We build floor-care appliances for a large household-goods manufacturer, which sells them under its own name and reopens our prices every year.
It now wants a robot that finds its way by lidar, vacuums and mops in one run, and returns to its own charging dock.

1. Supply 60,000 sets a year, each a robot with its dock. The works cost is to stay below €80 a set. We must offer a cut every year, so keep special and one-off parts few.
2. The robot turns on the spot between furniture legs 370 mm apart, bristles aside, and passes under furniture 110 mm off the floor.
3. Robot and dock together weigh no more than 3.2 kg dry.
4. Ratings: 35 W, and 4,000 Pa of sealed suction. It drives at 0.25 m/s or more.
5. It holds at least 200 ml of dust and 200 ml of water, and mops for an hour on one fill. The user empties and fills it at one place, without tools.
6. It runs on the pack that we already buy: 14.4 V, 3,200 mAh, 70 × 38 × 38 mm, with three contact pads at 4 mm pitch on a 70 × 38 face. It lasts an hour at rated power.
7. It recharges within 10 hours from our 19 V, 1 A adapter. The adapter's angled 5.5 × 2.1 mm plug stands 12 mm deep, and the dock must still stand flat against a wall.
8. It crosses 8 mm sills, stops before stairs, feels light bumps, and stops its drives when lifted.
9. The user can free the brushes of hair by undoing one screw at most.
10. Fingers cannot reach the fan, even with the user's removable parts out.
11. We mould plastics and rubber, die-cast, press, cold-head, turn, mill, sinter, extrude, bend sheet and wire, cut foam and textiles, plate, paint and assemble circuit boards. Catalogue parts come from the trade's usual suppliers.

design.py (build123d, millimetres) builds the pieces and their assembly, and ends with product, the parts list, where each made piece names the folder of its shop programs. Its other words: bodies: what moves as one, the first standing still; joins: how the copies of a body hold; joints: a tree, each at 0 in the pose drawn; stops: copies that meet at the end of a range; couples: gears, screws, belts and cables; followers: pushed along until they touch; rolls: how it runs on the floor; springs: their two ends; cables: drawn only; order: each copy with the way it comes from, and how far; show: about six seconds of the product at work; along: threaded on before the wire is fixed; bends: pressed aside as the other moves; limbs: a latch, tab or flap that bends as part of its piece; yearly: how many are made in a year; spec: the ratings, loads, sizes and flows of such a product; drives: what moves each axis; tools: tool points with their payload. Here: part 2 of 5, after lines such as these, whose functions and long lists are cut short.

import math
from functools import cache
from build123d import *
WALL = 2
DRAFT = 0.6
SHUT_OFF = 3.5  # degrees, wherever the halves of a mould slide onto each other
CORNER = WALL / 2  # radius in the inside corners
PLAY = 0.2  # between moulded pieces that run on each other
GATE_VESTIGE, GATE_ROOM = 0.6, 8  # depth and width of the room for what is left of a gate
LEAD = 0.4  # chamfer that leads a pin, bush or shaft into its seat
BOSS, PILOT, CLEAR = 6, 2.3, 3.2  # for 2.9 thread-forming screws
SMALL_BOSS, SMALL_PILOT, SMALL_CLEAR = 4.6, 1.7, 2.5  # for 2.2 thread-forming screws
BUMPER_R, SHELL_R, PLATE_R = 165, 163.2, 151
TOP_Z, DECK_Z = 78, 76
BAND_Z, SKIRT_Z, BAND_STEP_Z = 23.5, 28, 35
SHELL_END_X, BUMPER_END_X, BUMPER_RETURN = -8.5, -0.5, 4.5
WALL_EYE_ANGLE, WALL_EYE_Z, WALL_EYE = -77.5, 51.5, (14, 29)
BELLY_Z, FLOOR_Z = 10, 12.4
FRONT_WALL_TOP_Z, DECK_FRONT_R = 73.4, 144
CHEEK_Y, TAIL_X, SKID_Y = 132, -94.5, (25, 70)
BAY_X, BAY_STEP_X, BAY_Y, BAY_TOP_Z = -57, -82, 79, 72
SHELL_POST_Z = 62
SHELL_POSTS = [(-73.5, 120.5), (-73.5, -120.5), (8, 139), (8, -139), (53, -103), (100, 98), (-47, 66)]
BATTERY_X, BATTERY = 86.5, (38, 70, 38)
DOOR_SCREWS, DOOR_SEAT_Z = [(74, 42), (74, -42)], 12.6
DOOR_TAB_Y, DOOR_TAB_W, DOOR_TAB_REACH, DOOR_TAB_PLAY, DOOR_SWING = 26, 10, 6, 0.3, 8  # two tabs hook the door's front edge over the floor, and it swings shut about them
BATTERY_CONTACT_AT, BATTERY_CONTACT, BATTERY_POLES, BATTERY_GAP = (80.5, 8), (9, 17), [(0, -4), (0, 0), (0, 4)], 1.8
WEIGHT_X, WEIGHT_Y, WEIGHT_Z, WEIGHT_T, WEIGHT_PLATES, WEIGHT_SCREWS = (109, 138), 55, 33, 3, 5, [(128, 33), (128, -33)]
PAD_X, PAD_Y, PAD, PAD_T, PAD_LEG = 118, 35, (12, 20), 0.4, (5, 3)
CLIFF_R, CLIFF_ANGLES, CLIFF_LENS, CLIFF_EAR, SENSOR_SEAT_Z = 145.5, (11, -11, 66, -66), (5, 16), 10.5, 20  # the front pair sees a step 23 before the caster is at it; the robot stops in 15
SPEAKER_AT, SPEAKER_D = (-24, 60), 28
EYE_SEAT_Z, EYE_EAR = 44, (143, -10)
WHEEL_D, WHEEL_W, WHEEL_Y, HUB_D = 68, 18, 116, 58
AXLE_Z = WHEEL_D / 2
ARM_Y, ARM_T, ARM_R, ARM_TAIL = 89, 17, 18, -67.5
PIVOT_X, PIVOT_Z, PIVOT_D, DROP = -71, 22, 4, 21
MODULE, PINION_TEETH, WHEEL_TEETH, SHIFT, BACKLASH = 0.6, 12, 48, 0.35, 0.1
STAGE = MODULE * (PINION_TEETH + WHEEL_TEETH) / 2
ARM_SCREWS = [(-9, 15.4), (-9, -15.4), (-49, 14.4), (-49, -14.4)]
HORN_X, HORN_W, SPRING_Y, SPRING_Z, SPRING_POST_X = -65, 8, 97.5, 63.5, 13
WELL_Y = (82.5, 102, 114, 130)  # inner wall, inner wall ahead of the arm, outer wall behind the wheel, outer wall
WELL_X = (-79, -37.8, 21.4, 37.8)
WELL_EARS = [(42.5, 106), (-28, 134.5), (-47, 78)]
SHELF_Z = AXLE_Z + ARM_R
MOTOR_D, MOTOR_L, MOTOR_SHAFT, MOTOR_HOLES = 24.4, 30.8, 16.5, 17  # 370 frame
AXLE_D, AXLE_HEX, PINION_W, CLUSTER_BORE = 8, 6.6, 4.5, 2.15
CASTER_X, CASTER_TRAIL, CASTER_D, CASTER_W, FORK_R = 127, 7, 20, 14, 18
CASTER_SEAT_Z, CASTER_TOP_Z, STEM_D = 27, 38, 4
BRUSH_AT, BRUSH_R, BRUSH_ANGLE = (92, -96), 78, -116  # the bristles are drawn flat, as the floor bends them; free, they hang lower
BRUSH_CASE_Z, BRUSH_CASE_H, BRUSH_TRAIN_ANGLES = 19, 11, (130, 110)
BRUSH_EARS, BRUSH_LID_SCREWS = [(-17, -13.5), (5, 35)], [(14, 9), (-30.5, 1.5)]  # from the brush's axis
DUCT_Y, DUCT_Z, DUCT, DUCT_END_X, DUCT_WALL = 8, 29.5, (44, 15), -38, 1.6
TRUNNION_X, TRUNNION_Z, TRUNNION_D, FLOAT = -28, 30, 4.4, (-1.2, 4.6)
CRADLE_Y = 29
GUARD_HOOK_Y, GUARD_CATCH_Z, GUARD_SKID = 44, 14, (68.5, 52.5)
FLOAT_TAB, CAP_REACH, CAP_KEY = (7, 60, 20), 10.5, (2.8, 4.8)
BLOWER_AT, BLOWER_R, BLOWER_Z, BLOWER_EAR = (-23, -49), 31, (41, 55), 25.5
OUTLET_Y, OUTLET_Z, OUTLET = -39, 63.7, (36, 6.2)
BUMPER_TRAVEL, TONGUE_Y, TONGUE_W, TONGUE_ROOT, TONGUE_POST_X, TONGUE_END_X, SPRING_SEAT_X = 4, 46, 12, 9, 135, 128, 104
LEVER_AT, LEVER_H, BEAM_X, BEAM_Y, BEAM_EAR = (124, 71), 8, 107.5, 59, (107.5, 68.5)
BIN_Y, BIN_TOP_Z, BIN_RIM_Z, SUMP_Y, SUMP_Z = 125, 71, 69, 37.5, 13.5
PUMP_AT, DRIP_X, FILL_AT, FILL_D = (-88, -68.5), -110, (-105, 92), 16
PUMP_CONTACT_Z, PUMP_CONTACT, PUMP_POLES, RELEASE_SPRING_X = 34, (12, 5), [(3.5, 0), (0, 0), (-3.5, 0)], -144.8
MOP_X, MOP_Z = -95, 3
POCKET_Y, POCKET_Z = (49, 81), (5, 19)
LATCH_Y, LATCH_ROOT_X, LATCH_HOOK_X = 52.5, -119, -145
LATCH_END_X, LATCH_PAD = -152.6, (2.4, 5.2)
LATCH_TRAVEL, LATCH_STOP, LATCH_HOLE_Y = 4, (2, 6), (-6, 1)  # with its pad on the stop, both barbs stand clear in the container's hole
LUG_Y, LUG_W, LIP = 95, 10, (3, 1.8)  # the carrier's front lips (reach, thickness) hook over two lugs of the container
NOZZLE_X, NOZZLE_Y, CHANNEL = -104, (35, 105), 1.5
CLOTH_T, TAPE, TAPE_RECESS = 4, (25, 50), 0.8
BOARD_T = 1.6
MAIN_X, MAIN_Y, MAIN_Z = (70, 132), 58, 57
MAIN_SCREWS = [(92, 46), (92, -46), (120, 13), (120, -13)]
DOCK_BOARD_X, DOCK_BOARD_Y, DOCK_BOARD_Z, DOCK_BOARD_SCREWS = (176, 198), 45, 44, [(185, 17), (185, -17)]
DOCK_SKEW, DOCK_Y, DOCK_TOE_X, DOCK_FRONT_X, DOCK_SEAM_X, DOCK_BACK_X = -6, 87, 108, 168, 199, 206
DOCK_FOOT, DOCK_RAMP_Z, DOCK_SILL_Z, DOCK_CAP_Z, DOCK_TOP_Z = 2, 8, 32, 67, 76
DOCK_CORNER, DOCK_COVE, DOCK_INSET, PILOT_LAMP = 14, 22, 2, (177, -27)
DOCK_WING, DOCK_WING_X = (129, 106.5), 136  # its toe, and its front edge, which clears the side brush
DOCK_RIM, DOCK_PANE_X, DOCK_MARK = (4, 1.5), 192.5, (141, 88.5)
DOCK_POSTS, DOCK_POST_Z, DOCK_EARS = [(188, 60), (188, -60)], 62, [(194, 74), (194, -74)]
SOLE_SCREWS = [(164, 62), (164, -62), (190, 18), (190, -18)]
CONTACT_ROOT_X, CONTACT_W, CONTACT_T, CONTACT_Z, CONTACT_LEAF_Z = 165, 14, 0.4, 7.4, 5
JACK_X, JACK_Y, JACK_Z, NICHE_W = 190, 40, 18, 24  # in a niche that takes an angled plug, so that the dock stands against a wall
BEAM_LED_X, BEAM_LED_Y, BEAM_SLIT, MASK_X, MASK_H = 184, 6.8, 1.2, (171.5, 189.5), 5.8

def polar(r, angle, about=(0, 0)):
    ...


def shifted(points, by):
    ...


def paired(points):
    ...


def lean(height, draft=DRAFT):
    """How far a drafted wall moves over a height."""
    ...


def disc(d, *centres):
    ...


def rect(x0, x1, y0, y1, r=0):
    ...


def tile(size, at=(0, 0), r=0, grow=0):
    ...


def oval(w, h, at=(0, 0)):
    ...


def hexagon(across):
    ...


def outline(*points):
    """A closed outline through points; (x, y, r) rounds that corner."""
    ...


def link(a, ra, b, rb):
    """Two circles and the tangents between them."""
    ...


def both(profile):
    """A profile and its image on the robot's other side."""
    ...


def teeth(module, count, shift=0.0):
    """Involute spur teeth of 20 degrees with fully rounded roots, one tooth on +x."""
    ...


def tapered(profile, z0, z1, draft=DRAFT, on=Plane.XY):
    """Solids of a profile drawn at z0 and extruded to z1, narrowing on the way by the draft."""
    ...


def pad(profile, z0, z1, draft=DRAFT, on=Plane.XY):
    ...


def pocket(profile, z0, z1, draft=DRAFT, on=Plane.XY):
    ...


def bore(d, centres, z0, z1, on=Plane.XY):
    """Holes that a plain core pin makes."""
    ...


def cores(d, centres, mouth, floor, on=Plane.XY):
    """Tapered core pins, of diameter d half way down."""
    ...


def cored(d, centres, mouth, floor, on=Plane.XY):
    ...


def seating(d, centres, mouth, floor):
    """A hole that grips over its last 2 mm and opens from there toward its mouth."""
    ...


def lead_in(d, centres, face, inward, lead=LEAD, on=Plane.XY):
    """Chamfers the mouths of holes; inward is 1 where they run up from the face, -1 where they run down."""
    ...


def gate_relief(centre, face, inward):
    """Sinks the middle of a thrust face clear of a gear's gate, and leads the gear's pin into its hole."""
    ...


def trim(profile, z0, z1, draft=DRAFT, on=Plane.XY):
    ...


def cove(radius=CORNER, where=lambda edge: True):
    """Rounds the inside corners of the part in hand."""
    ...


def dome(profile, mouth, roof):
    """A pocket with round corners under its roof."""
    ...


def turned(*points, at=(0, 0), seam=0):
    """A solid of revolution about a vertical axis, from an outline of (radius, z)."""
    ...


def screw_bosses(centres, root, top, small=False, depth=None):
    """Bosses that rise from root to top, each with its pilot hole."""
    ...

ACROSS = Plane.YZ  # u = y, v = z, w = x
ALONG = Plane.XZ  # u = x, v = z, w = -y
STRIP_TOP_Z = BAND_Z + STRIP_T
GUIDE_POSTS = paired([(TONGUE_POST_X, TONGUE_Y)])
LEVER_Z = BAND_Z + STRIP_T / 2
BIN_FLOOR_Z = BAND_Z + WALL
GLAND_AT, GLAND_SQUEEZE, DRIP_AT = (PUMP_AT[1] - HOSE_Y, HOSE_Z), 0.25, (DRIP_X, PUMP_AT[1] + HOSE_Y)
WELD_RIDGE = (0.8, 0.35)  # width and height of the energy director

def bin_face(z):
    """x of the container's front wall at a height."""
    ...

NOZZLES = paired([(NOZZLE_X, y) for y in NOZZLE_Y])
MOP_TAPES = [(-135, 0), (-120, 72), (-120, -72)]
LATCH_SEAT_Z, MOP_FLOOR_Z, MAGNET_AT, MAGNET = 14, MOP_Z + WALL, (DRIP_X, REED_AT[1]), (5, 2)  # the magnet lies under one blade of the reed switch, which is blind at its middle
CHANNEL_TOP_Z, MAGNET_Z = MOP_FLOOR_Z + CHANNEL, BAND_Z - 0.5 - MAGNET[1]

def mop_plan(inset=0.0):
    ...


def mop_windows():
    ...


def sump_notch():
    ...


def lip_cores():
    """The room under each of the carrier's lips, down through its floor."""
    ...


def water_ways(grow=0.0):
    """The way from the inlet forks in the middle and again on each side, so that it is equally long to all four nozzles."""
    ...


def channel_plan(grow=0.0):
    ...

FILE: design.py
@cache
def make_mop_carrier():
    floor = MOP_FLOOR_Z
    with BuildPart() as carrier:
        pad(mop_plan(), BAND_Z, MOP_Z)
        pocket(mop_plan(WALL), BAND_Z, floor)
        add(sump_notch(), mode=Mode.SUBTRACT)
        # walls of the finger pockets
        walls = (rect(-170, -124, LATCH_Y + 6, POCKET_Y[1] + 2.2) - rect(-170, -126, 0, POCKET_Y[1] + 0.4)) & mop_plan(1)
        pad(both(walls), floor - 0.5, BAND_Z - 1)
        cove(where=lambda edge: edge.center().Z < SUMP_Z - 1 or edge.length > 10)
        add(mop_windows(), mode=Mode.SUBTRACT)
        # front lips, each over the hole that its core comes through
        wall = MOP_X - WALL
        lip = outline((wall + 0.5, BAND_Z), (wall - LIP[0], BAND_Z), (wall - LIP[0], BAND_Z - LIP[1] + 0.6), (wall + 0.5, BAND_Z - LIP[1] - 0.1))
        add(lip_cores(), mode=Mode.SUBTRACT)
        for y in (LUG_Y, -LUG_Y):
            pad(lip, y - LUG_W / 2, y + LUG_W / 2, 0, ALONG)
        # water channels with a rim that locates their lid, recesses for the tapes and seats for the latches
        pad(channel_plan(), floor, CHANNEL_TOP_Z, 0)
        pad((channel_plan(1.2) - channel_plan()) & both(rect(-170, 0, NOZZLE_Y[1] - 3, 130)), floor, CHANNEL_TOP_Z + 1.2, 0)
        pocket(water_ways(), floor, CHANNEL_TOP_Z, 0)
        bore(1.2, NOZZLES, MOP_Z, floor)
        pocket([tile(TAPE, p, 2, 0.3) for p in MOP_TAPES], MOP_Z, MOP_Z + TAPE_RECESS, 0)
        pad([p for side in (1, -1) for p in both(tile((2, 3), (LATCH_ROOT_X - 6, LATCH_Y + side * 2.6)))], floor, LATCH_SEAT_Z - 0.3)  # keep the latch from turning
        stop_at = (LATCH_END_X + LATCH_PAD[0] / 2, LATCH_Y - LATCH_PAD[1] / 2 - LATCH_TRAVEL - LATCH_STOP[1] / 2)
        pad(both(tile(LATCH_STOP, stop_at)), floor, POCKET_Z[1])  # end the latches' travel
        screw_bosses(paired([(LATCH_ROOT_X, LATCH_Y)]), floor, LATCH_SEAT_Z, small=True)
    return carrier.part


@cache
def make_channel_lid():
    """Closes the water channels. The delivery hose seats in the cone of its riser; its post holds the magnet by which the robot knows the mop."""
    top = CHANNEL_TOP_Z + CHANNEL
    with BuildPart() as lid:
        pad(channel_plan(-0.1), CHANNEL_TOP_Z, top, 0)
        pad(water_ways(0.35 + WELD_RIDGE[0]) - water_ways(0.35), CHANNEL_TOP_Z, CHANNEL_TOP_Z - WELD_RIDGE[1], 45)  # energy director
        pad(disc(4.6, DRIP_AT), top, BAND_Z - 0.8)
        cored(1.8, [DRIP_AT], CHANNEL_TOP_Z, BAND_Z - 0.8)
        lead_in(1.7, [DRIP_AT], BAND_Z - 0.8, -1, 1)
        pad(disc(4.6, MAGNET_AT), top, MAGNET_Z)
        cored(2, [MAGNET_AT], MAGNET_Z, top)
    return lid.part


@cache
def make_mop_latch():
    """A springy arm whose arrow head catches in the container's floor, and lets go when a finger in the pocket pushes its end inward."""
    hook, end, low, high = LATCH_HOOK_X - LATCH_ROOT_X, LATCH_END_X - LATCH_ROOT_X, POCKET_Z[0] + 1, POCKET_Z[1] - 0.6
    catch = BIN_FLOOR_Z + PLAY
    barb = [(0.95, high - 1), (0.85, catch), (2.3, catch), (2.3, catch + 0.5), (0.5, catch + 2.8)]
    with BuildPart() as latch:
        half = LATCH_PAD[1] / 2
        pad(rect(end, -4.8, -1, 1) + rect(end, end + LATCH_PAD[0], -half, half) + rect(end + 3.6, end + 5, -half, half), low, high)
        pad(link((0, 0), 3, (-7, 0), 1.5), LATCH_SEAT_Z, LATCH_SEAT_Z + WALL, 0)
        pad(outline(*barb, *[(-y, z) for y, z in barb[::-1]]), hook - 2.4, hook + 2.4, 0, ACROSS)
        bore(SMALL_CLEAR, [(0, 0)], LATCH_SEAT_Z, high)
    return latch.part


@cache
def make_mop_cloth():
    """Its pile is 1 thicker than the room under the carrier, so that it takes 2.4 N of the robot's weight, and 4.6 N with a full tank. It is drawn that far into the carrier"""
    with BuildPart() as cloth:
        with BuildSketch():
            add(mop_plan(5))
            fillet(vertices(), 4)
        extrude(amount=CLOTH_T)
    return cloth.part


@cache
def make_mop_tape():
    with BuildPart() as tape:
        pad(tile(TAPE, r=2), 0, 1, 0)
    return tape.part


# ======== Dock
TOWER_Y = DOCK_Y - DOCK_INSET
SOLE_Z, SOLE_DIMPLE = DOCK_FOOT + 1.6, 1.8
LEAD_WAY_X, LEAD_WAY_Z = DOCK_SEAM_X - 0.7, DOCK_FOOT + 4  # front and roof of the way by which the adapter's lead leaves at the side
CASTER_NOTCH = (138, 24.5)


def tower_plan(inset=0.0, back=DOCK_SEAM_X, *rear_r):
    x, y, r = DOCK_FRONT_X + inset, TOWER_Y - inset, DOCK_CORNER - inset
    return outline((x, y, r), (x, -y, r), (back, -y, *rear_r), (back, y, *rear_r))


def dock_plan(inset=0.0):
    side = [(DOCK_SEAM_X, DOCK_Y + 5), (*DOCK_WING, 3), (DOCK_WING_X, 90, 8), (DOCK_WING_X, 76, 14), (DOCK_TOE_X, 54, 8), (DOCK_TOE_X, CASTER_NOTCH[1], 4), (*CASTER_NOTCH, 6)]
    rim = outline(*side, *[(p[0], -p[1], *p[2:]) for p in side[::-1]]).wire()
    return Face(rim.offset_2d(-inset) if inset else rim)


def dock_slope(inset, back):
    """The ramp, and the cove in which it sweeps up round the tower."""
    wall, ramp, sill = DOCK_CORNER - inset, DOCK_RAMP_Z - inset, DOCK_SILL_Z - inset
    section = [(0, 0), (110, 0), (110, ramp), (wall + 0.3, ramp, DOCK_COVE + inset), (wall, DOCK_SILL_Z + 2), (0, DOCK_SILL_Z + 2)]
    cx, cy = DOCK_FRONT_X + DOCK_CORNER, TOWER_Y - DOCK_CORNER
    face = outline(*section).face().moved(Plane.XZ.location)
    with BuildPart() as slope:
        add(Solid.extrude(face.moved(Location((cx, 0, 0), (0, 0, 180))), (0, cy, 0)))
        add(Solid.revolve(face.moved(Location((0, 0, 0), (0, 0, 90))), 90, Axis.Z).moved(Location((cx, cy, 0))))
        add(Solid.extrude(face.moved(Location((cx, cy, 0), (0, 0, 90))), (back - cx, 0, 0)))
        pad(rect(cx, back, 0, cy), 0, sill, 0)
        mirror(about=Plane.XZ)
        trim(rect(0, 300, -120, 120), 0, sill, 0)
    return slope.part


def dock_opening():
    return tapered(rect(DOCK_SEAM_X - 4, 240, -TOWER_Y - 0.3, TOWER_Y + 0.3), DOCK_FOOT, DOCK_SILL_Z - WALL, SHUT_OFF)[0]


@cache
def make_dock_base():
    with BuildPart() as base:
        add(dock_slope(0, DOCK_BACK_X))
        with BuildPart():  # a raised border runs down the seam and along each wing
            add(dock_slope(-DOCK_RIM[1], DOCK_BACK_X))
            w, x = DOCK_RIM[0], DOCK_SEAM_X - DOCK_RIM[0]
            field = [(300, TOWER_Y - 1), (x, TOWER_Y - 1), (x, DOCK_Y + 6 - w, 2), (DOCK_WING[0] - 10, DOCK_WING[1] + 2 - w), (0, DOCK_WING[1])]
            pocket(outline(*field, *[(p[0], -p[1], *p[2:]) for p in field[::-1]]), DOCK_SILL_Z + 3, -1)
        trim(dock_plan(), DOCK_FOOT, DOCK_SILL_Z)
        pocket(both(tile((4, 1.4), DOCK_MARK, 0.6)), DOCK_RAMP_Z, DOCK_RAMP_Z - 0.8, 0)
        with BuildPart(mode=Mode.SUBTRACT):
            add(dock_slope(WALL, DOCK_BACK_X))
            trim(dock_plan(WALL) + rect(DOCK_SEAM_X - 4, DOCK_BACK_X, 1.4 - TOWER_Y, TOWER_Y - 1.4), DOCK_FOOT, DOCK_SILL_Z)
        cove(0.8, lambda edge: any(abs(edge.center().Z + WALL - z) < 0.1 for z in (DOCK_RAMP_Z, DOCK_SILL_Z)) and edge.center().X < DOCK_SEAM_X - 5)
        add(dock_opening(), mode=Mode.SUBTRACT)
        # lip that locates the window, bosses, and ways for contacts and leads
        pad(tower_plan(WALL + 0.1, 190) - tower_plan(WALL + 1.5, 200), DOCK_SILL_Z, DOCK_SILL_Z + 2, 0)
        screw_bosses(DOCK_BOARD_SCREWS, DOCK_SILL_Z, DOCK_BOARD_Z, small=True)
        with BuildPart():
            screw_bosses(SOLE_SCREWS[:2], DOCK_SILL_Z, SOLE_Z + SOLE_DIMPLE, small=True, depth=7.5)
            screw_bosses(SOLE_SCREWS[2:], DOCK_SILL_Z, SOLE_Z + SOLE_DIMPLE, small=True, depth=15)
            screw_bosses(paired([(CONTACT_ROOT_X, PAD_Y)]), DOCK_SILL_Z, CONTACT_Z, small=True, depth=7)
            add(dock_slope(WALL / 2, DOCK_BACK_X), mode=Mode.INTERSECT)
        pad(disc(BOSS, *DOCK_EARS), DOCK_SILL_Z, DOCK_SILL_Z + 7.5)
        pad(disc(10.4, *DOCK_POSTS), DOCK_SILL_Z, DOCK_POST_Z)
        cove(where=lambda edge: abs(edge.center().Z - DOCK_SILL_Z) < 0.1 and edge.is_closed and edge.radius > SMALL_PILOT)
        cored(PILOT, DOCK_EARS, DOCK_SILL_Z - WALL, DOCK_SILL_Z + 6)
        pocket(disc(7, *DOCK_POSTS), DOCK_SILL_Z - WALL, DOCK_POST_Z - WALL)
        bore(CLEAR, DOCK_POSTS, DOCK_POST_Z - WALL, DOCK_POST_Z)
        pocket(rect(192, 200, -8, 8, 2), DOCK_SILL_Z - WALL, DOCK_SILL_Z, 0)
        pocket(both(tile((23, CONTACT_W + 1), (PAD_X + 4.5, PAD_Y), 1)), DOCK_RAMP_Z - WALL, DOCK_RAMP_Z, 0)
    return base.part


@cache
def make_dock_window():
    with BuildPart() as window:
        pad(tower_plan() - tower_plan(WALL, DOCK_BACK_X), DOCK_SILL_Z, DOCK_CAP_Z + 1.5)
    return window.part


@cache
def make_dock_cap():
    with BuildPart() as cap:
        pad(tower_plan(-1.5, DOCK_BACK_X - 2.2, 4.5), DOCK_CAP_Z, DOCK_TOP_Z, 4)
        fillet(edges().group_by(Axis.Z)[-1], 3)
        pocket(tower_plan(2.6, DOCK_BACK_X - 6.3, 2) - tower_plan(3.2, DOCK_BACK_X - 6.9, 1.4), DOCK_TOP_Z, DOCK_TOP_Z - 0.3, 0)  # seam round its top panel
        pocket(tower_plan(0.25, DOCK_BACK_X - 4.2, 2.5), DOCK_CAP_Z, DOCK_CAP_Z + 1.5)  # rebate for the window
        pocket(tower_plan(1.2, DOCK_BACK_X - 4.5, 2), DOCK_CAP_Z + 1.5, DOCK_TOP_Z - 2.2, 4)
        screw_bosses(DOCK_POSTS, DOCK_TOP_Z - 2, DOCK_POST_Z, depth=DOCK_TOP_Z - 2.2 - DOCK_POST_Z)
        cove(where=lambda edge: DOCK_TOP_Z - 3 < edge.center().Z < DOCK_TOP_Z - 1 and not (edge.is_closed and edge.radius < PILOT))
        pocket(tile((9, 1.6), PILOT_LAMP, 0.7), DOCK_TOP_Z, DOCK_TOP_Z - 2.4, 0)  # slit of the pilot lamp
    return cap.part


def dock_ear_holes():
    return tapered(disc(CLEAR, *DOCK_EARS), DOCK_SILL_Z, -30, 0)


@cache
def make_dock_back():
    plate, seam, ear_z, top = DOCK_BACK_X - WALL, DOCK_SEAM_X + 0.1, DOCK_SILL_Z - WALL, DOCK_TOP_Z - 3
    low, high, tip = DOCK_SILL_Z + 0.1, DOCK_CAP_Z - 0.1, DOCK_PANE_X - 5
    side = [(DOCK_Y, DOCK_FOOT), (DOCK_Y, high), (DOCK_Y - top + high, top)]
    cheek = outline((plate, DOCK_FOOT), (plate - 1.2, DOCK_FOOT), (plate - 1.3, LEAD_WAY_Z), (seam, LEAD_WAY_Z + 0.1), (seam, low), (tip, low + 0.15), (tip, low + 1), (DOCK_PANE_X, low + 1.1, 4.8),
                    (DOCK_PANE_X, high - 1.1, 4.8), (tip, high - 1), (tip, high - 0.2), (plate, high))
    y0, y1, roof = JACK_Y - NICHE_W / 2, JACK_Y + NICHE_W / 2, ear_z - 0.3
    with BuildPart() as back:
        pad(outline(*side, *[(-y, z) for y, z in side[::-1]]), plate, DOCK_BACK_X, 0, ACROSS)
        with BuildPart():  # two cheeks reach forward, and frame the window
            pad(cheek, -DOCK_Y, DOCK_Y, 0, ALONG)
            trim([rect(s * (TOWER_Y + 0.05), s * DOCK_Y, 0, top) for s in (1, -1)], plate, tip - 1, on=ACROSS)
        # ledges under the cap's corners, ears, and the jack's niche with a gap for the lead
        pad([rect(s * (TOWER_Y - 6), s * (TOWER_Y + 1), high - 1.6, high) for s in (1, -1)], plate, seam + 0.1, on=ACROSS)
        pad([rect(y - 4, y + 4, ear_z - 2.6, ear_z + 0.05) for _, y in DOCK_EARS], plate, DOCK_EARS[0][0] - 4, on=ACROSS)
        pad(rect(y0 - WALL, y1 + WALL, DOCK_FOOT, roof) - rect(y1 - 1, y1 + 3, 0, LEAD_WAY_Z), plate, JACK_X - WALL, on=ACROSS)
        pocket(rect(y0, y1, 0, roof - WALL), DOCK_BACK_X, JACK_X, on=ACROSS)
        cove(0.7, lambda edge: edge.length > 5 and LEAD_WAY_Z + 1 < edge.center().Z < high - 2)
        pocket([tile((GATE_ROOM, 5), (0, z + 1)) for z in (DOCK_FOOT, DOCK_CAP_Z)], plate, plate + GATE_VESTIGE, on=ACROSS)  # room for the gates of sole and cap
        bore(8.1, [(JACK_Y, JACK_Z)], JACK_X - WALL, JACK_X, ACROSS)
        add(dock_ear_holes(), mode=Mode.SUBTRACT)
    return back.part


@cache
def make_beam_mask():
    """Drawn on the board's top. Two slits narrow the middle beam to 4 degrees each way; the wings beside them keep the outer beams each to its own side."""
    (front, rear), roof, slit, wall = MASK_X, MASK_H - 1.2, BEAM_SLIT / 2, 1.3
    stop = BEAM_LED_X - 5.5
    vane = rect(front, rear, 2.2, 2.2 + wall) + rect(front, front + wall, slit, BEAM_LED_Y - 1) + rect(stop, stop + wall, slit, 3)
    with BuildPart() as mask:
        pad(rect(front, rear, -12, 12) + link(DOCK_BOARD_SCREWS[0], 3.7, DOCK_BOARD_SCREWS[1], 3.7), roof, MASK_H, 0)
        pad(both(vane), roof, 0)
        cove(0.6, lambda edge: edge.center().Z > roof - 0.1 and edge.length > wall + 0.1)
        pad(disc(7.2, *DOCK_BOARD_SCREWS), roof, 0)
        pocket(disc(4.7, *DOCK_BOARD_SCREWS), MASK_H, BOARD_T)
        bore(SMALL_CLEAR, DOCK_BOARD_SCREWS, 0, BOARD_T)
    return mask.part


DOCK_FEET = paired([(135, 55), (190, 84)])


def lead_way():
    return tapered(rect(LEAD_WAY_X, DOCK_BACK_X + 2, JACK_Y, DOCK_Y + 2), DOCK_FOOT, LEAD_WAY_Z, SHUT_OFF)[0]


@cache
def make_dock_sole():
    rear, y0, y1 = DOCK_BACK_X - WALL - PLAY, JACK_Y - NICHE_W / 2 - WALL - PLAY, JACK_Y + NICHE_W / 2 + WALL + PLAY
    with BuildPart() as sole:
        pad(dock_plan(WALL + PLAY) + rect(DOCK_SEAM_X - 4, rear, PLAY - TOWER_Y, TOWER_Y - PLAY), DOCK_FOOT, SOLE_Z, 0)
        pad(disc(8.2, *SOLE_SCREWS), SOLE_Z, SOLE_Z + SOLE_DIMPLE, 0)
        pad(rect(LEAD_WAY_X - 1.6, rear, y1, TOWER_Y - PLAY), SOLE_Z, LEAD_WAY_Z + 1.6)
        add(lead_way(), mode=Mode.SUBTRACT)
        pocket(rect(JACK_X - WALL - PLAY, DOCK_BACK_X, y0, y1), DOCK_FOOT, SOLE_Z, 0)
        pocket(disc(5, *SOLE_SCREWS), DOCK_FOOT, DOCK_FOOT + SOLE_DIMPLE, 0)
        bore(SMALL_CLEAR, SOLE_SCREWS, DOCK_FOOT, SOLE_Z + SOLE_DIMPLE)
    return sole.part


CONTACT_RISE, CONTACT_BEND_R, CONTACT_CREST, CONTACT_TOE = 50, 1.4, 4, 4
CONTACT_TAIL, CONTACT_ROOT, CONTACT_EYE = 8, 13, 2.4  # from its end: screw, first bend, hole for the lead
CONTACT_PRELOAD = 3  # degrees, which press it on the robot's pad with 0.7 N


def contact_runs():
    """The flats of the dock's leaf contact, from its root to its toe, and the bend after each."""
    a, reach = math.radians(CONTACT_RISE), 2 * CONTACT_BEND_R + CONTACT_T
    drop, climb = ((z - CONTACT_LEAF_Z - reach * (1 - math.cos(a))) / math.sin(a) for z in (CONTACT_Z, BELLY_Z - PAD_T))
    leaf = CONTACT_ROOT_X + CONTACT_TAIL - CONTACT_ROOT - PAD_X - CONTACT_CREST / 2 - (drop + climb) * math.cos(a) - 2 * reach * math.sin(a)
    return [(CONTACT_ROOT, -CONTACT_RISE), (drop, CONTACT_RISE), (leaf, CONTACT_RISE), (climb, -CONTACT_RISE), (CONTACT_CREST, -CONTACT_RISE), (CONTACT_TOE, 0)]


def strip_section(runs, t, r):
    """Section of a bent strip that starts at the origin along +x, its underside on y = 0."""
    middle, heading, sides = (0, t / 2), 0, ([], [])
    edge = lambda p, h, side: polar(side * t / 2, h + 90, p)
    for length, bend in runs:
        end = polar(length, heading, middle)
        way = math.copysign(1, bend)
        centre = polar(r + t / 2, heading + 90 * way, end)
        arc = [(polar(r + t / 2, heading + f * bend - 90 * way, centre), heading + f * bend) for f in (0, 0.5, 1)]
        for edges, side in zip(sides, (1, -1)):
            edges.append(Edge.make_line(edge(middle, heading, side), edge(end, heading, side)))
            if bend:
                edges.append(Edge.make_three_point_arc(*[edge(p, h, side) for p, h in arc]))
        middle, heading = arc[-1]
    ends = [Edge.make_line((0, 0), (0, t)), Edge.make_line(edge(middle, heading, 1), edge(middle, heading, -1))]
    return Face(Wire([*sides[0], *sides[1], *ends]))


@cache
def make_dock_contact():
    with BuildPart() as contact:
        pad(strip_section(contact_runs(), CONTACT_T, CONTACT_BEND_R), -CONTACT_W / 2, CONTACT_W / 2, 0, ALONG)
        bore(SMALL_CLEAR, [(CONTACT_TAIL, 0)], 0, CONTACT_T)
        bore(1.5, [(CONTACT_EYE, 0)], 0, CONTACT_T)
    return contact.part


# ======== Chassis
CLIFFS = [Location((*polar(CLIFF_R, a), 0), (0, 0, a)) for a in CLIFF_ANGLES]
CLIFF_SCREWS = [polar(CLIFF_R - CLIFF_EAR, a) for a in CLIFF_ANGLES]
EYE_ANGLES = (WALL_EYE_ANGLE, 0)
EYE_SCREWS = [polar(EYE_EAR[1], a + 90, polar(EYE_EAR[0], a)) for a in EYE_ANGLES]
BLOWER_EARS = [(BLOWER_EAR, -BLOWER_EAR), (BLOWER_EAR, BLOWER_EAR), (-BLOWER_EAR, BLOWER_EAR)]
CAP_SCREWS = [(TRUNNION_X - 7.5, DUCT_Y + side * CRADLE_Y) for side in (1, -1)]
CAP_Z = TRUNNION_Z + TRUNNION_D / 2 + 0.15
FLOAT_SCREW = (FLOAT_TAB[0] - CAP_REACH, FLOAT_TAB[1])
FLOAT_REST_Z, FLOAT_STOP_Z = (TRUNNION_Z + (FLOAT_TAB[0] - TRUNNION_X) * math.tan(math.radians(a)) + (FLOAT_TAB[2] + t - TRUNNION_Z) / math.cos(math.radians(a)) for a, t in zip(FLOAT, (0, WALL)))
BATTERY_BAY = (BATTERY[0] + 1.6, BATTERY[1] + 1.2)
DOOR_FRONT_X, DOOR_TOP_Z = BATTERY_X + BATTERY_BAY[0] / 2, BELLY_Z + WALL
BATTERY_BOX_Z = FLOOR_Z + BATTERY[2] + BATTERY_GAP + WALL
BOOT_WALL = 1.5

BOOT = (DUCT[0] + 2 * (DUCT_WALL + BOOT_WALL), DUCT[1] + 2 * (DUCT_WALL + BOOT_WALL))
PORT_X, BOOT_FLANGE = BAY_X - lean(BAY_TOP_Z - DUCT_Z), (1, 0.8)
HOOD_Y = (BLOWER_AT[1] - 18, OUTLET_Y + 21)


def tub(inset, top=None, *bend_r):
    """The body of the chassis, drawn in by an inset; with top, it runs on upward."""
    z, rear_r, front_r = BELLY_Z + inset, SHELL_R - inset, PLATE_R - inset
    with BuildPart() as body:
        with BuildPart():
            add(turned((0, z), (145.5 - inset / 3, z), (rear_r - 0.05, BAND_Z + 0.6 * inset, *bend_r), (rear_r + (0.5 if top else 0), top or SKIRT_Z), (0, top or SKIRT_Z)))
            pad(rect(TAIL_X - 10, -50, -CHEEK_Y + inset, CHEEK_Y - inset) & disc(2 * rear_r - 0.6), SKIRT_Z - 2, z)
            trim(rect(-200, SHELL_END_X - inset + lean((top or SKIRT_Z) - SKIRT_Z), -200, 200), top or SKIRT_Z, 0)
        with BuildPart():
            wall_top = top or FRONT_WALL_TOP_Z
            add(turned((0, z), (141 - inset / 3, z), (front_r - 0.1, 18 + inset / 2, *bend_r), (front_r, SKIRT_Z), (front_r + (0.5 if inset else -0.5), wall_top), (0, wall_top), seam=180))
            trim(rect(SHELL_END_X - 5 - 10 * inset, 200, -200, 200), 0, 100, 0)
    return body.part


def well_plan(inset=0.0):
    (x0, x1, x2, x3), (y0, y1, y2, y3), i = WELL_X, WELL_Y, inset
    return outline((x0 + i, y0 + i, 3 - i), (x2 - i, y0 + i, 3 - i), (x2 - i, y1 + i), (x3 - i, y1 + i), (x3 - i, y3 - i), (x1 + i, y3 - i), (x1 + i, y2 - i), (x0 + i, y2 - i, 3 - i))


PIVOT_RIB = rect(WELL_X[0] + 1, PIVOT_X + 3.6, ARM_Y + ARM_T + 0.5, ARM_Y + ARM_T + 2.5)
MOTOR_GAP = rect(ARM_TAIL, WELL_X[1] - 0.3, WELL_Y[2] - 3, WELL_Y[2] + 1)


def door_plan(grow=0.0):
    x, y = DOOR_SCREWS[0]
    return tile(BATTERY_BAY, (BATTERY_X, 0), 1.5, grow) + tile((9, 2 * y + 9), (x, 0), 3, grow)


def door_tabs(rear, front, grow=0.0, r=0):
    """The plan of both tabs, from rear to front of the bay's edge."""
    half = DOOR_TAB_W / 2 + grow
    return both(rect(DOOR_FRONT_X + rear, DOOR_FRONT_X + front, DOOR_TAB_Y - half, DOOR_TAB_Y + half, r))


def tab_windows():
    """The ways for the door's tabs, through the foot of the battery box."""
    return tapered(door_tabs(-1, WALL + 0.1, DOOR_TAB_PLAY), DOOR_TOP_Z + WALL + DOOR_TAB_PLAY, BELLY_Z, -SHUT_OFF)


def posts(d, centres, top):
    """Posts that flare into the floor."""
    r, root = d / 2 + lean(top - FLOOR_Z), BELLY_Z + 1
    return [turned((0, top), (d / 2, top), (r, FLOOR_Z, CORNER), (r + CORNER, FLOOR_Z), (r + CORNER, root), (0, root), at=p) for p in centres]


def tail_notches():
    """The ways for the container and for its sump."""
    return tapered(rect(-220, TAIL_X + 3, -BIN_Y - 0.1, BIN_Y + 0.1), BAND_Z, SKIRT_Z, -SHUT_OFF) + tapered(rect(-220, TAIL_X + 3, -SUMP_Y - 0.4, SUMP_Y + 0.4), SUMP_Z - 0.3, BAND_Z, -SHUT_OFF)


def tongue_notches(top):
    notch = rect(120, 200, TONGUE_Y - TONGUE_W / 2 - 0.4, TONGUE_Y + TONGUE_W / 2 + TONGUE_ROOT + 0.4) - disc(295)
    return tapered(both(notch), BAND_Z - 0.1, top, -SHUT_OFF)


def bay_ports():
    boot = tapered(tile(BOOT, (DUCT_Y, DUCT_Z), 4), BAY_X + 3.5, -140, -DRAFT, ACROSS)
    boot += tapered(tile(BOOT, (DUCT_Y, DUCT_Z), 5, BOOT_FLANGE[0] + 0.1), PORT_X + BOOT_FLANGE[1], -140, -DRAFT, ACROSS)
    return boot + tapered(tile(PUMP_CONTACT, (PUMP_AT[1], PUMP_CONTACT_Z), 1), BAY_X + 2.5, -140, 0, ACROSS)


@cache
def make_chassis():
    root = BELLY_Z + 1
    bay = [(-110, BIN_Y + 0.9), (BAY_STEP_X, BIN_Y + 0.9), (BAY_STEP_X, BAY_Y), (BAY_X, BAY_Y)]
    bay_back = [(x + 1.6 * (x > -110), y + 1.6) for x, y in bay]
    ring = lambda pts: outline(*pts, *[(x, -y) for x, y in pts[::-1]])
    tall_posts = [([p], z) for p, z in [*((p, MAIN_Z) for p in MAIN_SCREWS), *((p, BLOWER_Z[0] - 2) for p in shifted(BLOWER_EARS, BLOWER_AT)), *((p, EYE_SEAT_Z) for p in EYE_SCREWS)]]
    with BuildPart() as chassis:
        add(tub(0))
        add(tub(FLOOR_Z - BELLY_Z, 80, CORNER), mode=Mode.SUBTRACT)
        with BuildPart():
            with BuildPart():  # walls of the container bay, its sill and its runners
                pad(disc(2 * BUMPER_R), root, FLOOR_Z, 0)
                pad((ring(bay_back) - ring(bay)) & disc(2 * SHELL_R - 6.8), BAY_TOP_Z, root, -DRAFT)
                pad([rect(TAIL_X - 1, TAIL_X + 2.2, -CHEEK_Y, CHEEK_Y), *both(rect(TAIL_X, BAY_X, 67, 68.6))], BAND_Z, root, -DRAFT)
                cove(where=lambda edge: edge.center().X > TAIL_X and edge.length > 5 and abs(edge.center().Y) < CHEEK_Y - 5)
            pad(both(rect(bin_face(BAND_Z + 6), BAY_X + 0.5, 67, 68.6)), BAND_Z + 6, root, 0)
            pad(both(rect(-110, TAIL_X + 1, BIN_Y, CHEEK_Y)), BAND_Z, BAND_Z + WALL, 0)  # ties the bay's ends to the band
            with BuildPart():  # collars of the wheel wells, rim of the battery door, caster well and speaker cup
                pad(disc(2 * BUMPER_R), root, FLOOR_Z, 0)
                pad(both(well_plan()), PIVOT_Z, root, -DRAFT)
                pad(door_plan(1.8), root, FLOOR_Z + WALL, 0)
                pad(disc(2 * FORK_R + 6, (CASTER_X, 0)), root, CASTER_SEAT_Z + WALL)
                pad(disc(STEM_D + 4.4, (CASTER_X, 0)), CASTER_TOP_Z, CASTER_SEAT_Z, -DRAFT)
                pad(disc(SPEAKER_D + 3.4, SPEAKER_AT), root, FLOOR_Z + 3, 0)
                cove(where=lambda edge: abs(edge.center().Z - FLOOR_Z) < 0.1 or edge.is_closed)
                bore(SPEAKER_D, [SPEAKER_AT], FLOOR_Z, FLOOR_Z + 3)
            pad(tile(BATTERY_BAY, (BATTERY_X, 0), 3, 1.8), root, BATTERY_BOX_Z)
            pad(disc(12, *DOOR_SCREWS), root, DOOR_SEAT_Z + 2 * WALL)
            # posts
            add(posts(8.8, SHELL_POSTS, SHELL_POST_Z + 1.5) + [s for p, z in tall_posts for s in posts(BOSS + 0.4, p, z)])
            pad(disc(3.4, (141, 10)), DECK_Z - WALL, CASTER_SEAT_Z, -DRAFT)
            pad(disc(3.6, *paired([(81, 28)])), MAIN_Z, BATTERY_BOX_Z - 1, -DRAFT)
            short = [(BOSS, paired(WELL_EARS), PIVOT_Z), (BOSS, shifted(BRUSH_EARS, BRUSH_AT), BRUSH_CASE_Z), (BOSS, DOOR_SCREWS, 23), (BOSS, WEIGHT_SCREWS, WEIGHT_Z),
                     (BOSS, GUIDE_POSTS, STRIP_TOP_Z + PLAY), (BOSS, paired([LEVER_AT]), LEVER_Z + LEVER_H / 2 + PLAY),
                     (SMALL_BOSS, CLIFF_SCREWS + paired([BEAM_EAR]), SENSOR_SEAT_Z), (SMALL_BOSS, CAP_SCREWS, CAP_Z), (SMALL_BOSS, [FLOAT_SCREW], FLOAT_STOP_Z)]
            add([s for d, centres, z in short for s in posts(d, centres, z)])
            # rails under the bumper's tongues, seats of its arms and of the sensors
            pad([r for y in (-4.9, 4.9) for r in both(tile((14, 1.4), (TONGUE_POST_X + 1, TONGUE_Y + y)))], BAND_Z - 0.1, root, -DRAFT)
            pad(both(tile((9.4, 1.6), LEVER_AT)), LEVER_Z - LEVER_H / 2 - 0.1, root, -DRAFT)
            pad([place * tile(CLIFF_LENS, r=2, grow=1.6) for place in CLIFFS], SENSOR_SEAT_Z, root, -DRAFT)
            pad([r for x in (-3.7, 3.7) for r in both(tile((1.2, 2.6), (BEAM_X + x, BEAM_Y - 5)))], SENSOR_SEAT_Z + WALL, root, -DRAFT)
            with BuildPart():  # seats of the bumper's springs, cradles of the roller housing, and the rest of its tab
                pad(disc(2 * BUMPER_R), root, FLOOR_Z, 0)
                pad(both(rect(SPRING_SEAT_X - 1.6, WEIGHT_X[0] + 3, TONGUE_Y - 4.6, TONGUE_Y + 4.6) - rect(SPRING_SEAT_X, 130, TONGUE_Y - 3.2, TONGUE_Y + 3.2)), WEIGHT_Z, root, -DRAFT)
                pad([rect(x, TRUNNION_X + 4.4, y - 1.3, y + 1.3) for x, y in CAP_SCREWS], CAP_Z, root, -DRAFT)
                pad(rect(FLOAT_SCREW[0], FLOAT_TAB[0], FLOAT_TAB[1] - 1, FLOAT_TAB[1] + 1), FLOAT_REST_Z, root, -DRAFT)
                cove(0.8)
            pad(rect(FLOAT_SCREW[0], FLOAT_SCREW[0] + CAP_KEY[1], FLOAT_TAB[1] - 1.3, FLOAT_TAB[1] + 1.3), FLOAT_STOP_Z, root, -DRAFT)
            add(tub(1.2, 80), mode=Mode.INTERSECT)
        # the tail is open for container and mop; two cheeks and four skids lift the mop over a sill
        pocket(rect(-200, TAIL_X, -200, 200), BELLY_Z, BAND_Z)
        add(tail_notches(), mode=Mode.SUBTRACT)
        for skid in (s for y0, y1 in [(CHEEK_Y - 2.4, CHEEK_Y - 0.2), *((y - 0.8, y + 0.8) for y in SKID_Y)] for s in both(rect(TAIL_X, -60, y0, y1))):
            with BuildPart():
                pad(skid, root, MOP_Z)
                trim(outline((TAIL_X, MOP_Z), (TAIL_X, root), (-63, root), (-63, BELLY_Z)), -150, 150, 0, ALONG)
        # openings
        pocket(both(well_plan(WALL)), PIVOT_Z, BELLY_Z)
        pad(both(PIVOT_RIB), PIVOT_Z, BELLY_Z, -DRAFT)
        pocket(both(MOTOR_GAP), PIVOT_Z, FLOOR_Z + 1.6)
        add([s for side in (1, -1) for s in tapered(disc(PIVOT_D + 0.05, (PIVOT_X, PIVOT_Z)), side * (WELL_Y[0] - 1), side * (WELL_Y[2] - 3), 0, ALONG)], mode=Mode.SUBTRACT)
        add([s for _, y in CAP_SCREWS for s in tapered(oval(TRUNNION_D + 0.2, 14, (TRUNNION_X, TRUNNION_Z + 7 - TRUNNION_D / 2)), -y - 2, -y + 2, 0, ALONG)], mode=Mode.SUBTRACT)
        pocket(outline((9.5, -81.6), (25, -81.6), (25, -95.5), (47.5, -95.5), (47.5, -81.6), (63.8, -81.6), (63.8, 70), (67, 75), (67, 99.5), (22, 99.5), (22, 81.6), (9.5, 81.6)), BELLY_Z, FLOOR_Z + CORNER, 0)
        dome(tile(BATTERY_BAY, (BATTERY_X, 0), 1.5), BELLY_Z, BATTERY_BOX_Z - WALL)
        pocket(door_plan(), BELLY_Z, DOOR_TOP_Z, 0)
        add(tab_windows(), mode=Mode.SUBTRACT)
        pocket(door_tabs(WALL, DOOR_TAB_REACH + GATE_VESTIGE + DOOR_TAB_PLAY, DOOR_TAB_PLAY), DOOR_TOP_Z, FLOOR_Z + CORNER, 0)  # seats of the tabs, with room for the door's gate
        pocket(disc(8.7, *DOOR_SCREWS), BELLY_Z + WALL, DOOR_SEAT_Z + WALL, 0)
        pocket(both(rect(60, GUARD_SKID[0] + 2, GUARD_SKID[1] - 2.3, GUARD_SKID[1] + 2.3, 1)), BELLY_Z, FLOOR_Z, 0)
        dome(disc(2 * FORK_R + 2, (CASTER_X, 0)), BELLY_Z, CASTER_SEAT_Z)
        pocket([place * tile(CLIFF_LENS, r=1, grow=0.15) for place in CLIFFS], SENSOR_SEAT_Z, BELLY_Z, -DRAFT)
        windows = [disc(15.6, BRUSH_AT), disc(3.8, SPEAKER_AT, *[polar(5.3 * ring, 60 * k / ring, SPEAKER_AT) for ring in (1, 2) for k in range(6 * ring)])]
        pad_slots = [tile((PAD_LEG[0] + 0.4, 1), (PAD_X, side * PAD_Y + end * (PAD[1] - PAD_T) / 2)) for side in (1, -1) for end in (1, -1)]
        pocket(windows + pad_slots, BELLY_Z, FLOOR_Z + CORNER, 0)
        pocket(tile(BATTERY_CONTACT, BATTERY_CONTACT_AT, 1), BATTERY_BOX_Z - WALL, BATTERY_BOX_Z, 0)
        # notches for tongues, sensors and blower hood
        add(tongue_notches(FRONT_WALL_TOP_Z), mode=Mode.SUBTRACT)
        pocket([rect(147.6, 154, -6.6, 6.6).rotate(Axis.Z, a) for a in EYE_ANGLES], FRONT_WALL_TOP_Z, EYE_SEAT_Z)
        pocket(rect(BAY_X - 2, BAY_X + 4, HOOD_Y[0] - 0.4, HOOD_Y[1] + 0.4), BAY_TOP_Z, BLOWER_Z[1] - 0.1)
        add(bay_ports(), mode=Mode.SUBTRACT)
        # screw holes; tall posts are cored from below
        holes = tapered(disc(7, *SHELL_POSTS), BELLY_Z, SHELL_POST_Z - WALL) + tapered(disc(CLEAR, *SHELL_POSTS), SHELL_POST_Z - WALL, SHELL_POST_Z, 0)
        holes += tapered(disc(BOSS + 1, *SHELL_POSTS), SHELL_POST_Z + 1.5, SHELL_POST_Z, 15)  # sockets that centre the shell
        holes += cores(STEM_D + 0.2, [(CASTER_X, 0)], CASTER_SEAT_Z, CASTER_TOP_Z)
        for p, z in tall_posts:
            holes += tapered(disc(3.8, *p), BELLY_Z, z - 9) + cores(PILOT, p, z, z - 9)
        for d, centres, z in short:
            holes += cores(PILOT if d == BOSS else SMALL_PILOT, centres, z, BELLY_Z if centres is DOOR_SCREWS else max(z - (12 if centres in (GUIDE_POSTS, paired([LEVER_AT])) else 17), root))
        add(holes, mode=Mode.SUBTRACT)
        lead_in(STEM_D + 0.3, [(CASTER_X, 0)], CASTER_SEAT_Z, 1)
    return chassis.part


@cache
def make_battery_door():
    with BuildPart() as door:
        pad(door_plan(-0.25) + door_tabs(-1, WALL - DOOR_TAB_PLAY), BELLY_Z, DOOR_TOP_Z, 0)
        pad(door_tabs(-DOOR_TAB_PLAY, DOOR_TAB_REACH), DOOR_TOP_Z, DOOR_TOP_Z + WALL, 0)
        pad([tile((1.4, 60), (BATTERY_X + x, 0)) for x in (-10, 10)], BELLY_Z + WALL, FLOOR_Z, 0)
        pad(disc(8.2, *DOOR_SCREWS), BELLY_Z + WALL, DOOR_SEAT_Z + WALL)
        pocket(disc(5.9, *DOOR_SCREWS), BELLY_Z, DOOR_SEAT_Z)
        bore(CLEAR, DOOR_SCREWS, DOOR_SEAT_Z, DOOR_SEAT_Z + WALL)
    return door.part


WEIGHT_HOLES = [(10, [(CASTER_X, 0)]), (7.5, MAIN_SCREWS[2:]), (3.4, WEIGHT_SCREWS)]


@cache
def make_counterweight():
    """The stack brings the centre of mass from 3 to 20 ahead of the axle, so that the caster stays down with a full tank and on the dock's contacts."""
    with BuildPart() as plate:
        pad(rect(*WEIGHT_X, -WEIGHT_Y, WEIGHT_Y, 5), 0, WEIGHT_T, 0)
        for d, centres in WEIGHT_HOLES:
            bore(d, centres, 0, WEIGHT_T)
    return plate.part


def charging_pad(folded):
    """A pad whose two legs pass through the floor and are folded over it."""
    t, floor = PAD_T, FLOOR_Z - BELLY_Z
    half, riser = PAD[1] / 2 - 2 * t, floor - 2 * t
    legs = [(riser, 90), (PAD_LEG[1], 0)] if folded else [(riser + math.pi / 2 * 1.5 * t + PAD_LEG[1], 0)]
    with BuildPart() as plate:
        pad(strip_section([(half, 90), *legs], t, t), -PAD_LEG[0] / 2, PAD_LEG[0] / 2, 0, ACROSS)
        pad(rect(-PAD[0] / 2, PAD[0] / 2, 0, half - 0.6), 0, t, 0)
        mirror(about=Plane.XZ)
    return plate.part


@cache
def make_charging_pad():
    return charging_pad(folded=True)


@cache
def make_pivot_cap():
    with BuildPart() as cap:
        pad(rect(-2.8, CAP_REACH, -2.8, 2.8, 1), 0, WALL, 0)
        pad(both(rect(*CAP_KEY, 1.45, 2.8)), 0, -1.5, 8)  # they straddle a rib, and keep the cap from turning
        bore(SMALL_CLEAR, [(0, 0)], 0, WALL)
    return cap.part


# ======== Caster
FORK_TOP_Z, FORK_ROOF_Z = CASTER_SEAT_Z - 0.05, CASTER_D + 2


def caster_axle_hole():
    return tapered(disc(2.96, (-CASTER_TRAIL, CASTER_D / 2)), -10.5, 45, 0, ALONG)[0]


@cache
def make_caster_fork():
    with BuildPart() as fork:
        add(turned((0, FORK_TOP_Z), (4.2, FORK_TOP_Z), (4.4, FORK_ROOF_Z + WALL), (FORK_R - 0.2, FORK_ROOF_Z + WALL, 3), (FORK_R, 14.5), (FORK_R - 1.5, 14.5), (FORK_R - 1.7, FORK_ROOF_Z, 1.5), (0, FORK_ROOF_Z)))
        cheek = outline((-CASTER_TRAIL - 6.5, FORK_ROOF_Z + 1), (-CASTER_TRAIL - 4.5, 4, 3.5), (4 - CASTER_TRAIL, 4, 6), (17, 14.5), (17, FORK_ROOF_Z + 1))  # its front is a skid that rides up a sill
        for side in (1, -1):
            with BuildPart():
                pad(cheek, 0, -side * 12, 0, ALONG)
                trim(rect(-20, 20, side * (CASTER_W / 2 + 0.2), side * (CASTER_W / 2 + 3)) & disc(2 * FORK_R - 1.6), FORK_ROOF_Z + 1, 3)
        bore(STEM_D - 0.04, [(0, 0)], FORK_ROOF_Z, FORK_TOP_Z)
        lead_in(STEM_D - 0.04, [(0, 0)], FORK_ROOF_Z, 1)
        add(caster_axle_hole(), mode=Mode.SUBTRACT)
    return fork.part


@cache
def make_caster_wheel():
    r, w = CASTER_D / 2, CASTER_W / 2
    half = [(1.55, 0), (1.63, w - LEAD), (1.63 + LEAD, w), (3.2, w), (3.3, 1.2), (r - 3.2, 1.2), (r - 3.1, w - 0.3), (r - 1.3, w - 0.3)]
    with BuildPart() as wheel:
        add(turned(*half, (r + 0.12, 0, 7), *[(x, -z) for x, z in half[:0:-1]]))
    return wheel.part


STEM_HEAD, STEM_GROOVE, GRIP_WIRE = (7, 1.3), 3.2, 0.45  # a grip ring in the groove gives way, so that a hand pulls the caster out from below
STEM_L, CLIP_SEAT = CASTER_TOP_Z + 2.6 - FORK_ROOF_Z, CASTER_TOP_Z - FORK_ROOF_Z


@cache
def make_caster_stem():
    r, g = STEM_D / 2, STEM_GROOVE / 2
    with BuildPart() as stem:
        add(turned((0, -STEM_HEAD[1]), (STEM_HEAD[0] / 2, -STEM_HEAD[1], 0.4), (STEM_HEAD[0] / 2, 0), (r, 0), (r, CLIP_SEAT), (g, CLIP_SEAT), (g, CLIP_SEAT + 0.7), (r, CLIP_SEAT + 0.7),
                   (r, STEM_L - 0.4), (r - 0.4, STEM_L), (0, STEM_L)))
    return stem.part


# ======== Wheel modules. An arm is drawn with z outward along the axle
SHAFT_D, SHAFT_FLAT, PINION_PLAY = 2, 0.7, 0.015
ARM_PIVOT = (PIVOT_X, PIVOT_Z - AXLE_Z)
ARM_ROOF, HORN_Z = ARM_T - WALL, ARM_T - 3
ARM_MOTOR, ARM_PINS = (-3 * STAGE, 0), [(-2 * STAGE, 0), (-STAGE, 0)]
ARM_MOTOR_SCREWS = [(ARM_MOTOR[0], side * MOTOR_HOLES / 2) for side in (1, -1)]
GEAR_Z = (0.4, 4, 7.5)  # where the two clusters and the wheel gear begin
CLUSTER_W, CLUSTER_L, WHEEL_GEAR_W = 3.2, 10.5, 6.8  # the last stage bears 37 MPa at the 0.8 N m to which its bridge limits it
PIN_L, PIN_ENDS = 18, (-1.8, -1.2, -1.2)  # where the pins of the two clusters and of the axle begin
BUSH = (AXLE_D, 11, 8)
WHEEL_AT = WHEEL_Y - ARM_Y
HUB_FLOOR, HORN_PEG, POST_PEG = 5.5, 5, 3.9


def d_shaft(grow=0.0):
    return disc(SHAFT_D + 2 * grow) & rect(-2, SHAFT_FLAT + grow, -2, 2)


@cache
def make_motor_pinion():
    with BuildPart() as gear:
        pad(teeth(MODULE, PINION_TEETH, SHIFT), 0, PINION_W, 0)
        pocket(d_shaft(PINION_PLAY), 0, PINION_W, 0)
    return gear.part


@cache
def make_cluster_gear():
    with BuildPart() as gear:
        pad(teeth(MODULE, WHEEL_TEETH, -SHIFT), 0, CLUSTER_W, 0)
        pad(teeth(MODULE, PINION_TEETH, SHIFT), CLUSTER_W, CLUSTER_L, 0)
        pocket(disc(23) - disc(10), 0, 1.3, 0)
        bore(CLUSTER_BORE, [(0, 0)], 0, CLUSTER_L)
        lead_in(CLUSTER_BORE, [(0, 0)], CLUSTER_L, -1)
    return gear.part


def output_gear(module, count, shift, width, journal_end, hex_end):
    """A gear with its own axle: a journal for the bush, a hexagon for the hub and a pilot for its screw."""
    with BuildPart() as gear:
        pad(teeth(module, count, shift), 0, width, 0)
        pocket(disc(module * (count - 9)) - disc(8), 0, width - 2.4, 0)
        pad(disc(AXLE_D + 2), width, width + 0.4, 0)
        pad(disc(AXLE_D - 0.08), width, journal_end)
        pad(hexagon(AXLE_HEX), journal_end, hex_end - LEAD)
        pad(hexagon(AXLE_HEX - 0.2), hex_end - LEAD, hex_end, 40)
        cored(PILOT, [(0, 0)], hex_end, hex_end - 10.5)
        cored(3.2, [(0, 0)], 0, hex_end - 10.5)
        lead_in(3.3, [(0, 0)], 0, 1, 0.3)
    return gear.part


@cache
def make_wheel_gear():
    return output_gear(MODULE, WHEEL_TEETH, -SHIFT, WHEEL_GEAR_W, ARM_T + BUSH[2] - 0.7 - GEAR_Z[2], WHEEL_AT + HUB_FLOOR - GEAR_Z[2])


def arm_plan(inset=0.0):
    r = ARM_R - inset
    return outline((ARM_TAIL + inset, -r, 5 - inset), (0, -r), (0, r), (ARM_TAIL + inset, r, 5 - inset)) + disc(2 * r)


def horn_root(y0, y1):
    half = HORN_W / 2 + lean(HORN_Z, SHUT_OFF)
    return tapered(rect(HORN_X - half, HORN_X + half, y0, y1), 0, HORN_Z, SHUT_OFF)[0]


@cache
def make_right_wheel_arm():
    horn = SPRING_Z - AXLE_Z
    with BuildPart() as arm:
        pad(arm_plan() + link(ARM_PIVOT, PIVOT_D / 2 + 2.2, (ARM_TAIL + 1.2, ARM_PIVOT[1] + 4), 1.1), 0, ARM_T)
        with BuildPart():  # root of the horn that the spring pulls on
            add(horn_root(ARM_R - 6.5, ARM_R + 2))
            trim(outline((10, 0), (ARM_R, 0), (ARM_R + lean(ARM_T), ARM_T), (10, ARM_T)), -80, -50, 0, ACROSS)
        dome(arm_plan(WALL), 0, ARM_ROOF)
        pad(disc(4.2, *ARM_SCREWS), 0, ARM_ROOF + 0.5, -DRAFT)
        pad(disc(PIVOT_D + 4.2, ARM_PIVOT), 0, WELL_Y[0] + WALL + 0.3 - ARM_Y)
        pad(rect(HORN_X - HORN_W / 2, HORN_X + HORN_W / 2, ARM_R - 5.5, horn) + disc(HORN_W + 2, (HORN_X, horn)), HORN_Z, ARM_T, 0)
        pad(disc(HORN_PEG, (HORN_X, horn)), HORN_Z, SPRING_Y - ARM_Y - 4.1)
        pad(disc(BUSH[1] + 4), ARM_T, ARM_T + BUSH[2] - 1)
        cove(where=lambda edge: edge.is_closed and edge.center().Z > ARM_ROOF + 1)
        for pin, end in zip(ARM_PINS, GEAR_Z):
            pad(disc(5, pin), ARM_ROOF, end + CLUSTER_L + PLAY)
            lead_in(2.05, [pin], end + CLUSTER_L + PLAY, 1)
        pad(disc(5, *ARM_PINS), ARM_T, ARM_T + 0.8, 0)
        for pin, end in zip(ARM_PINS, PIN_ENDS):
            seating(2.05, [pin], 0, end + PIN_L + PLAY)
        seating(BUSH[1] - 0.04, [(0, 0)], ARM_T + BUSH[2] - 1, ARM_T - 1)
        lead_in(BUSH[1] + 0.1, [(0, 0)], ARM_T + BUSH[2] - 1, -1)
        pocket(disc(AXLE_D + 0.8), ARM_T, ARM_ROOF, 2)
        for end in (ARM_T, -5):
            pocket(disc(PIVOT_D + 0.15, ARM_PIVOT), 6, end, -DRAFT)
        lead_in(PIVOT_D + 0.35, [ARM_PIVOT], WELL_Y[0] + WALL + 0.3 - ARM_Y, 1)
        bore(6.6, [ARM_MOTOR], 0, ARM_T)
        lead_in(6.6, [ARM_MOTOR], ARM_T, -1)
        bore(CLEAR, ARM_MOTOR_SCREWS, ARM_ROOF, ARM_T)
        cored(SMALL_PILOT, ARM_SCREWS, 0, ARM_ROOF - 2)
    return arm.part


@cache
def make_left_wheel_arm():
    with BuildPart() as arm:
        add(make_right_wheel_arm().mirror(Plane.XZ))
    return arm.part


@cache
def make_arm_cover():
    with BuildPart() as cover:
        pad(arm_plan() - disc(PIVOT_D + 5, *paired([ARM_PIVOT])), -WALL, 0, 0)
        pad((arm_plan(WALL + 0.05) - arm_plan(WALL + 1.5)) - rect(-55, -4, -30, 30), 0, 1.5, 10)  # spigot
        pad(disc(5, ARM_PINS[0]), -WALL, PIN_ENDS[0] - 0.8, 0)
        for centre, hole, top, end in zip([*ARM_PINS, (0, 0)], (2.05, 2.05, 3.05), GEAR_Z, PIN_ENDS):
            pad(disc(5.8, centre), 0, top - PLAY)
            seating(hole, [centre], 10, end)
        for pin, top in zip(ARM_PINS, GEAR_Z):
            gate_relief(pin, top - PLAY, -1)
        lead_in(3.15, [(0, 0)], GEAR_Z[2] - PLAY, -1, 0.3)
        bore(SMALL_CLEAR, ARM_SCREWS, -WALL, 0)
    return cover.part


@cache
def make_wheel_hub():
    r, w, seat = HUB_D / 2, WHEEL_W / 2, ARM_T + BUSH[2] - 0.7 - WHEEL_AT
    with BuildPart() as hub:
        add(turned((0, seat), (5.7, seat), (5.8, HUB_FLOOR), (8.2, HUB_FLOOR), (8.4, 1 - w), (9.6, 1 - w), (9.8, HUB_FLOOR), (r - 2.1, HUB_FLOOR), (r - 1.9, -w), (r, -w), (r - 0.2, w), (r - 2, w),
                   (r - 3, HUB_FLOOR + WALL), (0, HUB_FLOOR + WALL)))
        pad([rect(9, r - 1.2, -0.7, 0.7).rotate(Axis.Z, 60 * k) for k in range(6)], HUB_FLOOR + 0.5, -4)
        cove(0.8, lambda edge: -4 + 1 < edge.center().Z < HUB_FLOOR + 1)
        pocket(hexagon(AXLE_HEX + 0.1), seat, HUB_FLOOR)
        bore(CLEAR, [(0, 0)], HUB_FLOOR, w)
    return hub.part


@cache
def make_tyre():
    r, w, lugs = WHEEL_D / 2, WHEEL_W / 2, 20
    with BuildPart() as tyre:
        add(turned((HUB_D / 2, -w), (r - 0.5, -w, 1), (r, 0), (r - 0.5, w, 1), (HUB_D / 2 - 0.2, w), seam=4.5))
        for side, offset in ((1, 0), (-1, 0.5)):  # two staggered rows of grooves
            pocket([rect(r - 1.8, r + 1, -1.7, 1.7).rotate(Axis.Z, (k + offset) * 360 / lugs) for k in range(lugs)], side * w, side * 0.5, 1)
    return tyre.part


def horn_stop_x():
    """Where the horn's front edge meets the top of the shelf at full drop."""
    a = math.radians(DROP)
    return PIVOT_X + (HORN_X + HORN_W / 2 - PIVOT_X) / math.cos(a) + (SHELF_Z + WALL - PIVOT_Z) * math.tan(a)


def motor_arch():
    (x0, x1), y = (ARM_TAIL - 0.5, WELL_X[1] - 0.1), WELL_Y[2]
    return tapered(outline((x0, y - 4), (x1, y - 4), (x1, y + 1), (x1 - 4, y + 5), (x0, y + 5)), PIVOT_Z, AXLE_Z + MOTOR_D / 2 + 1, SHUT_OFF)[0]
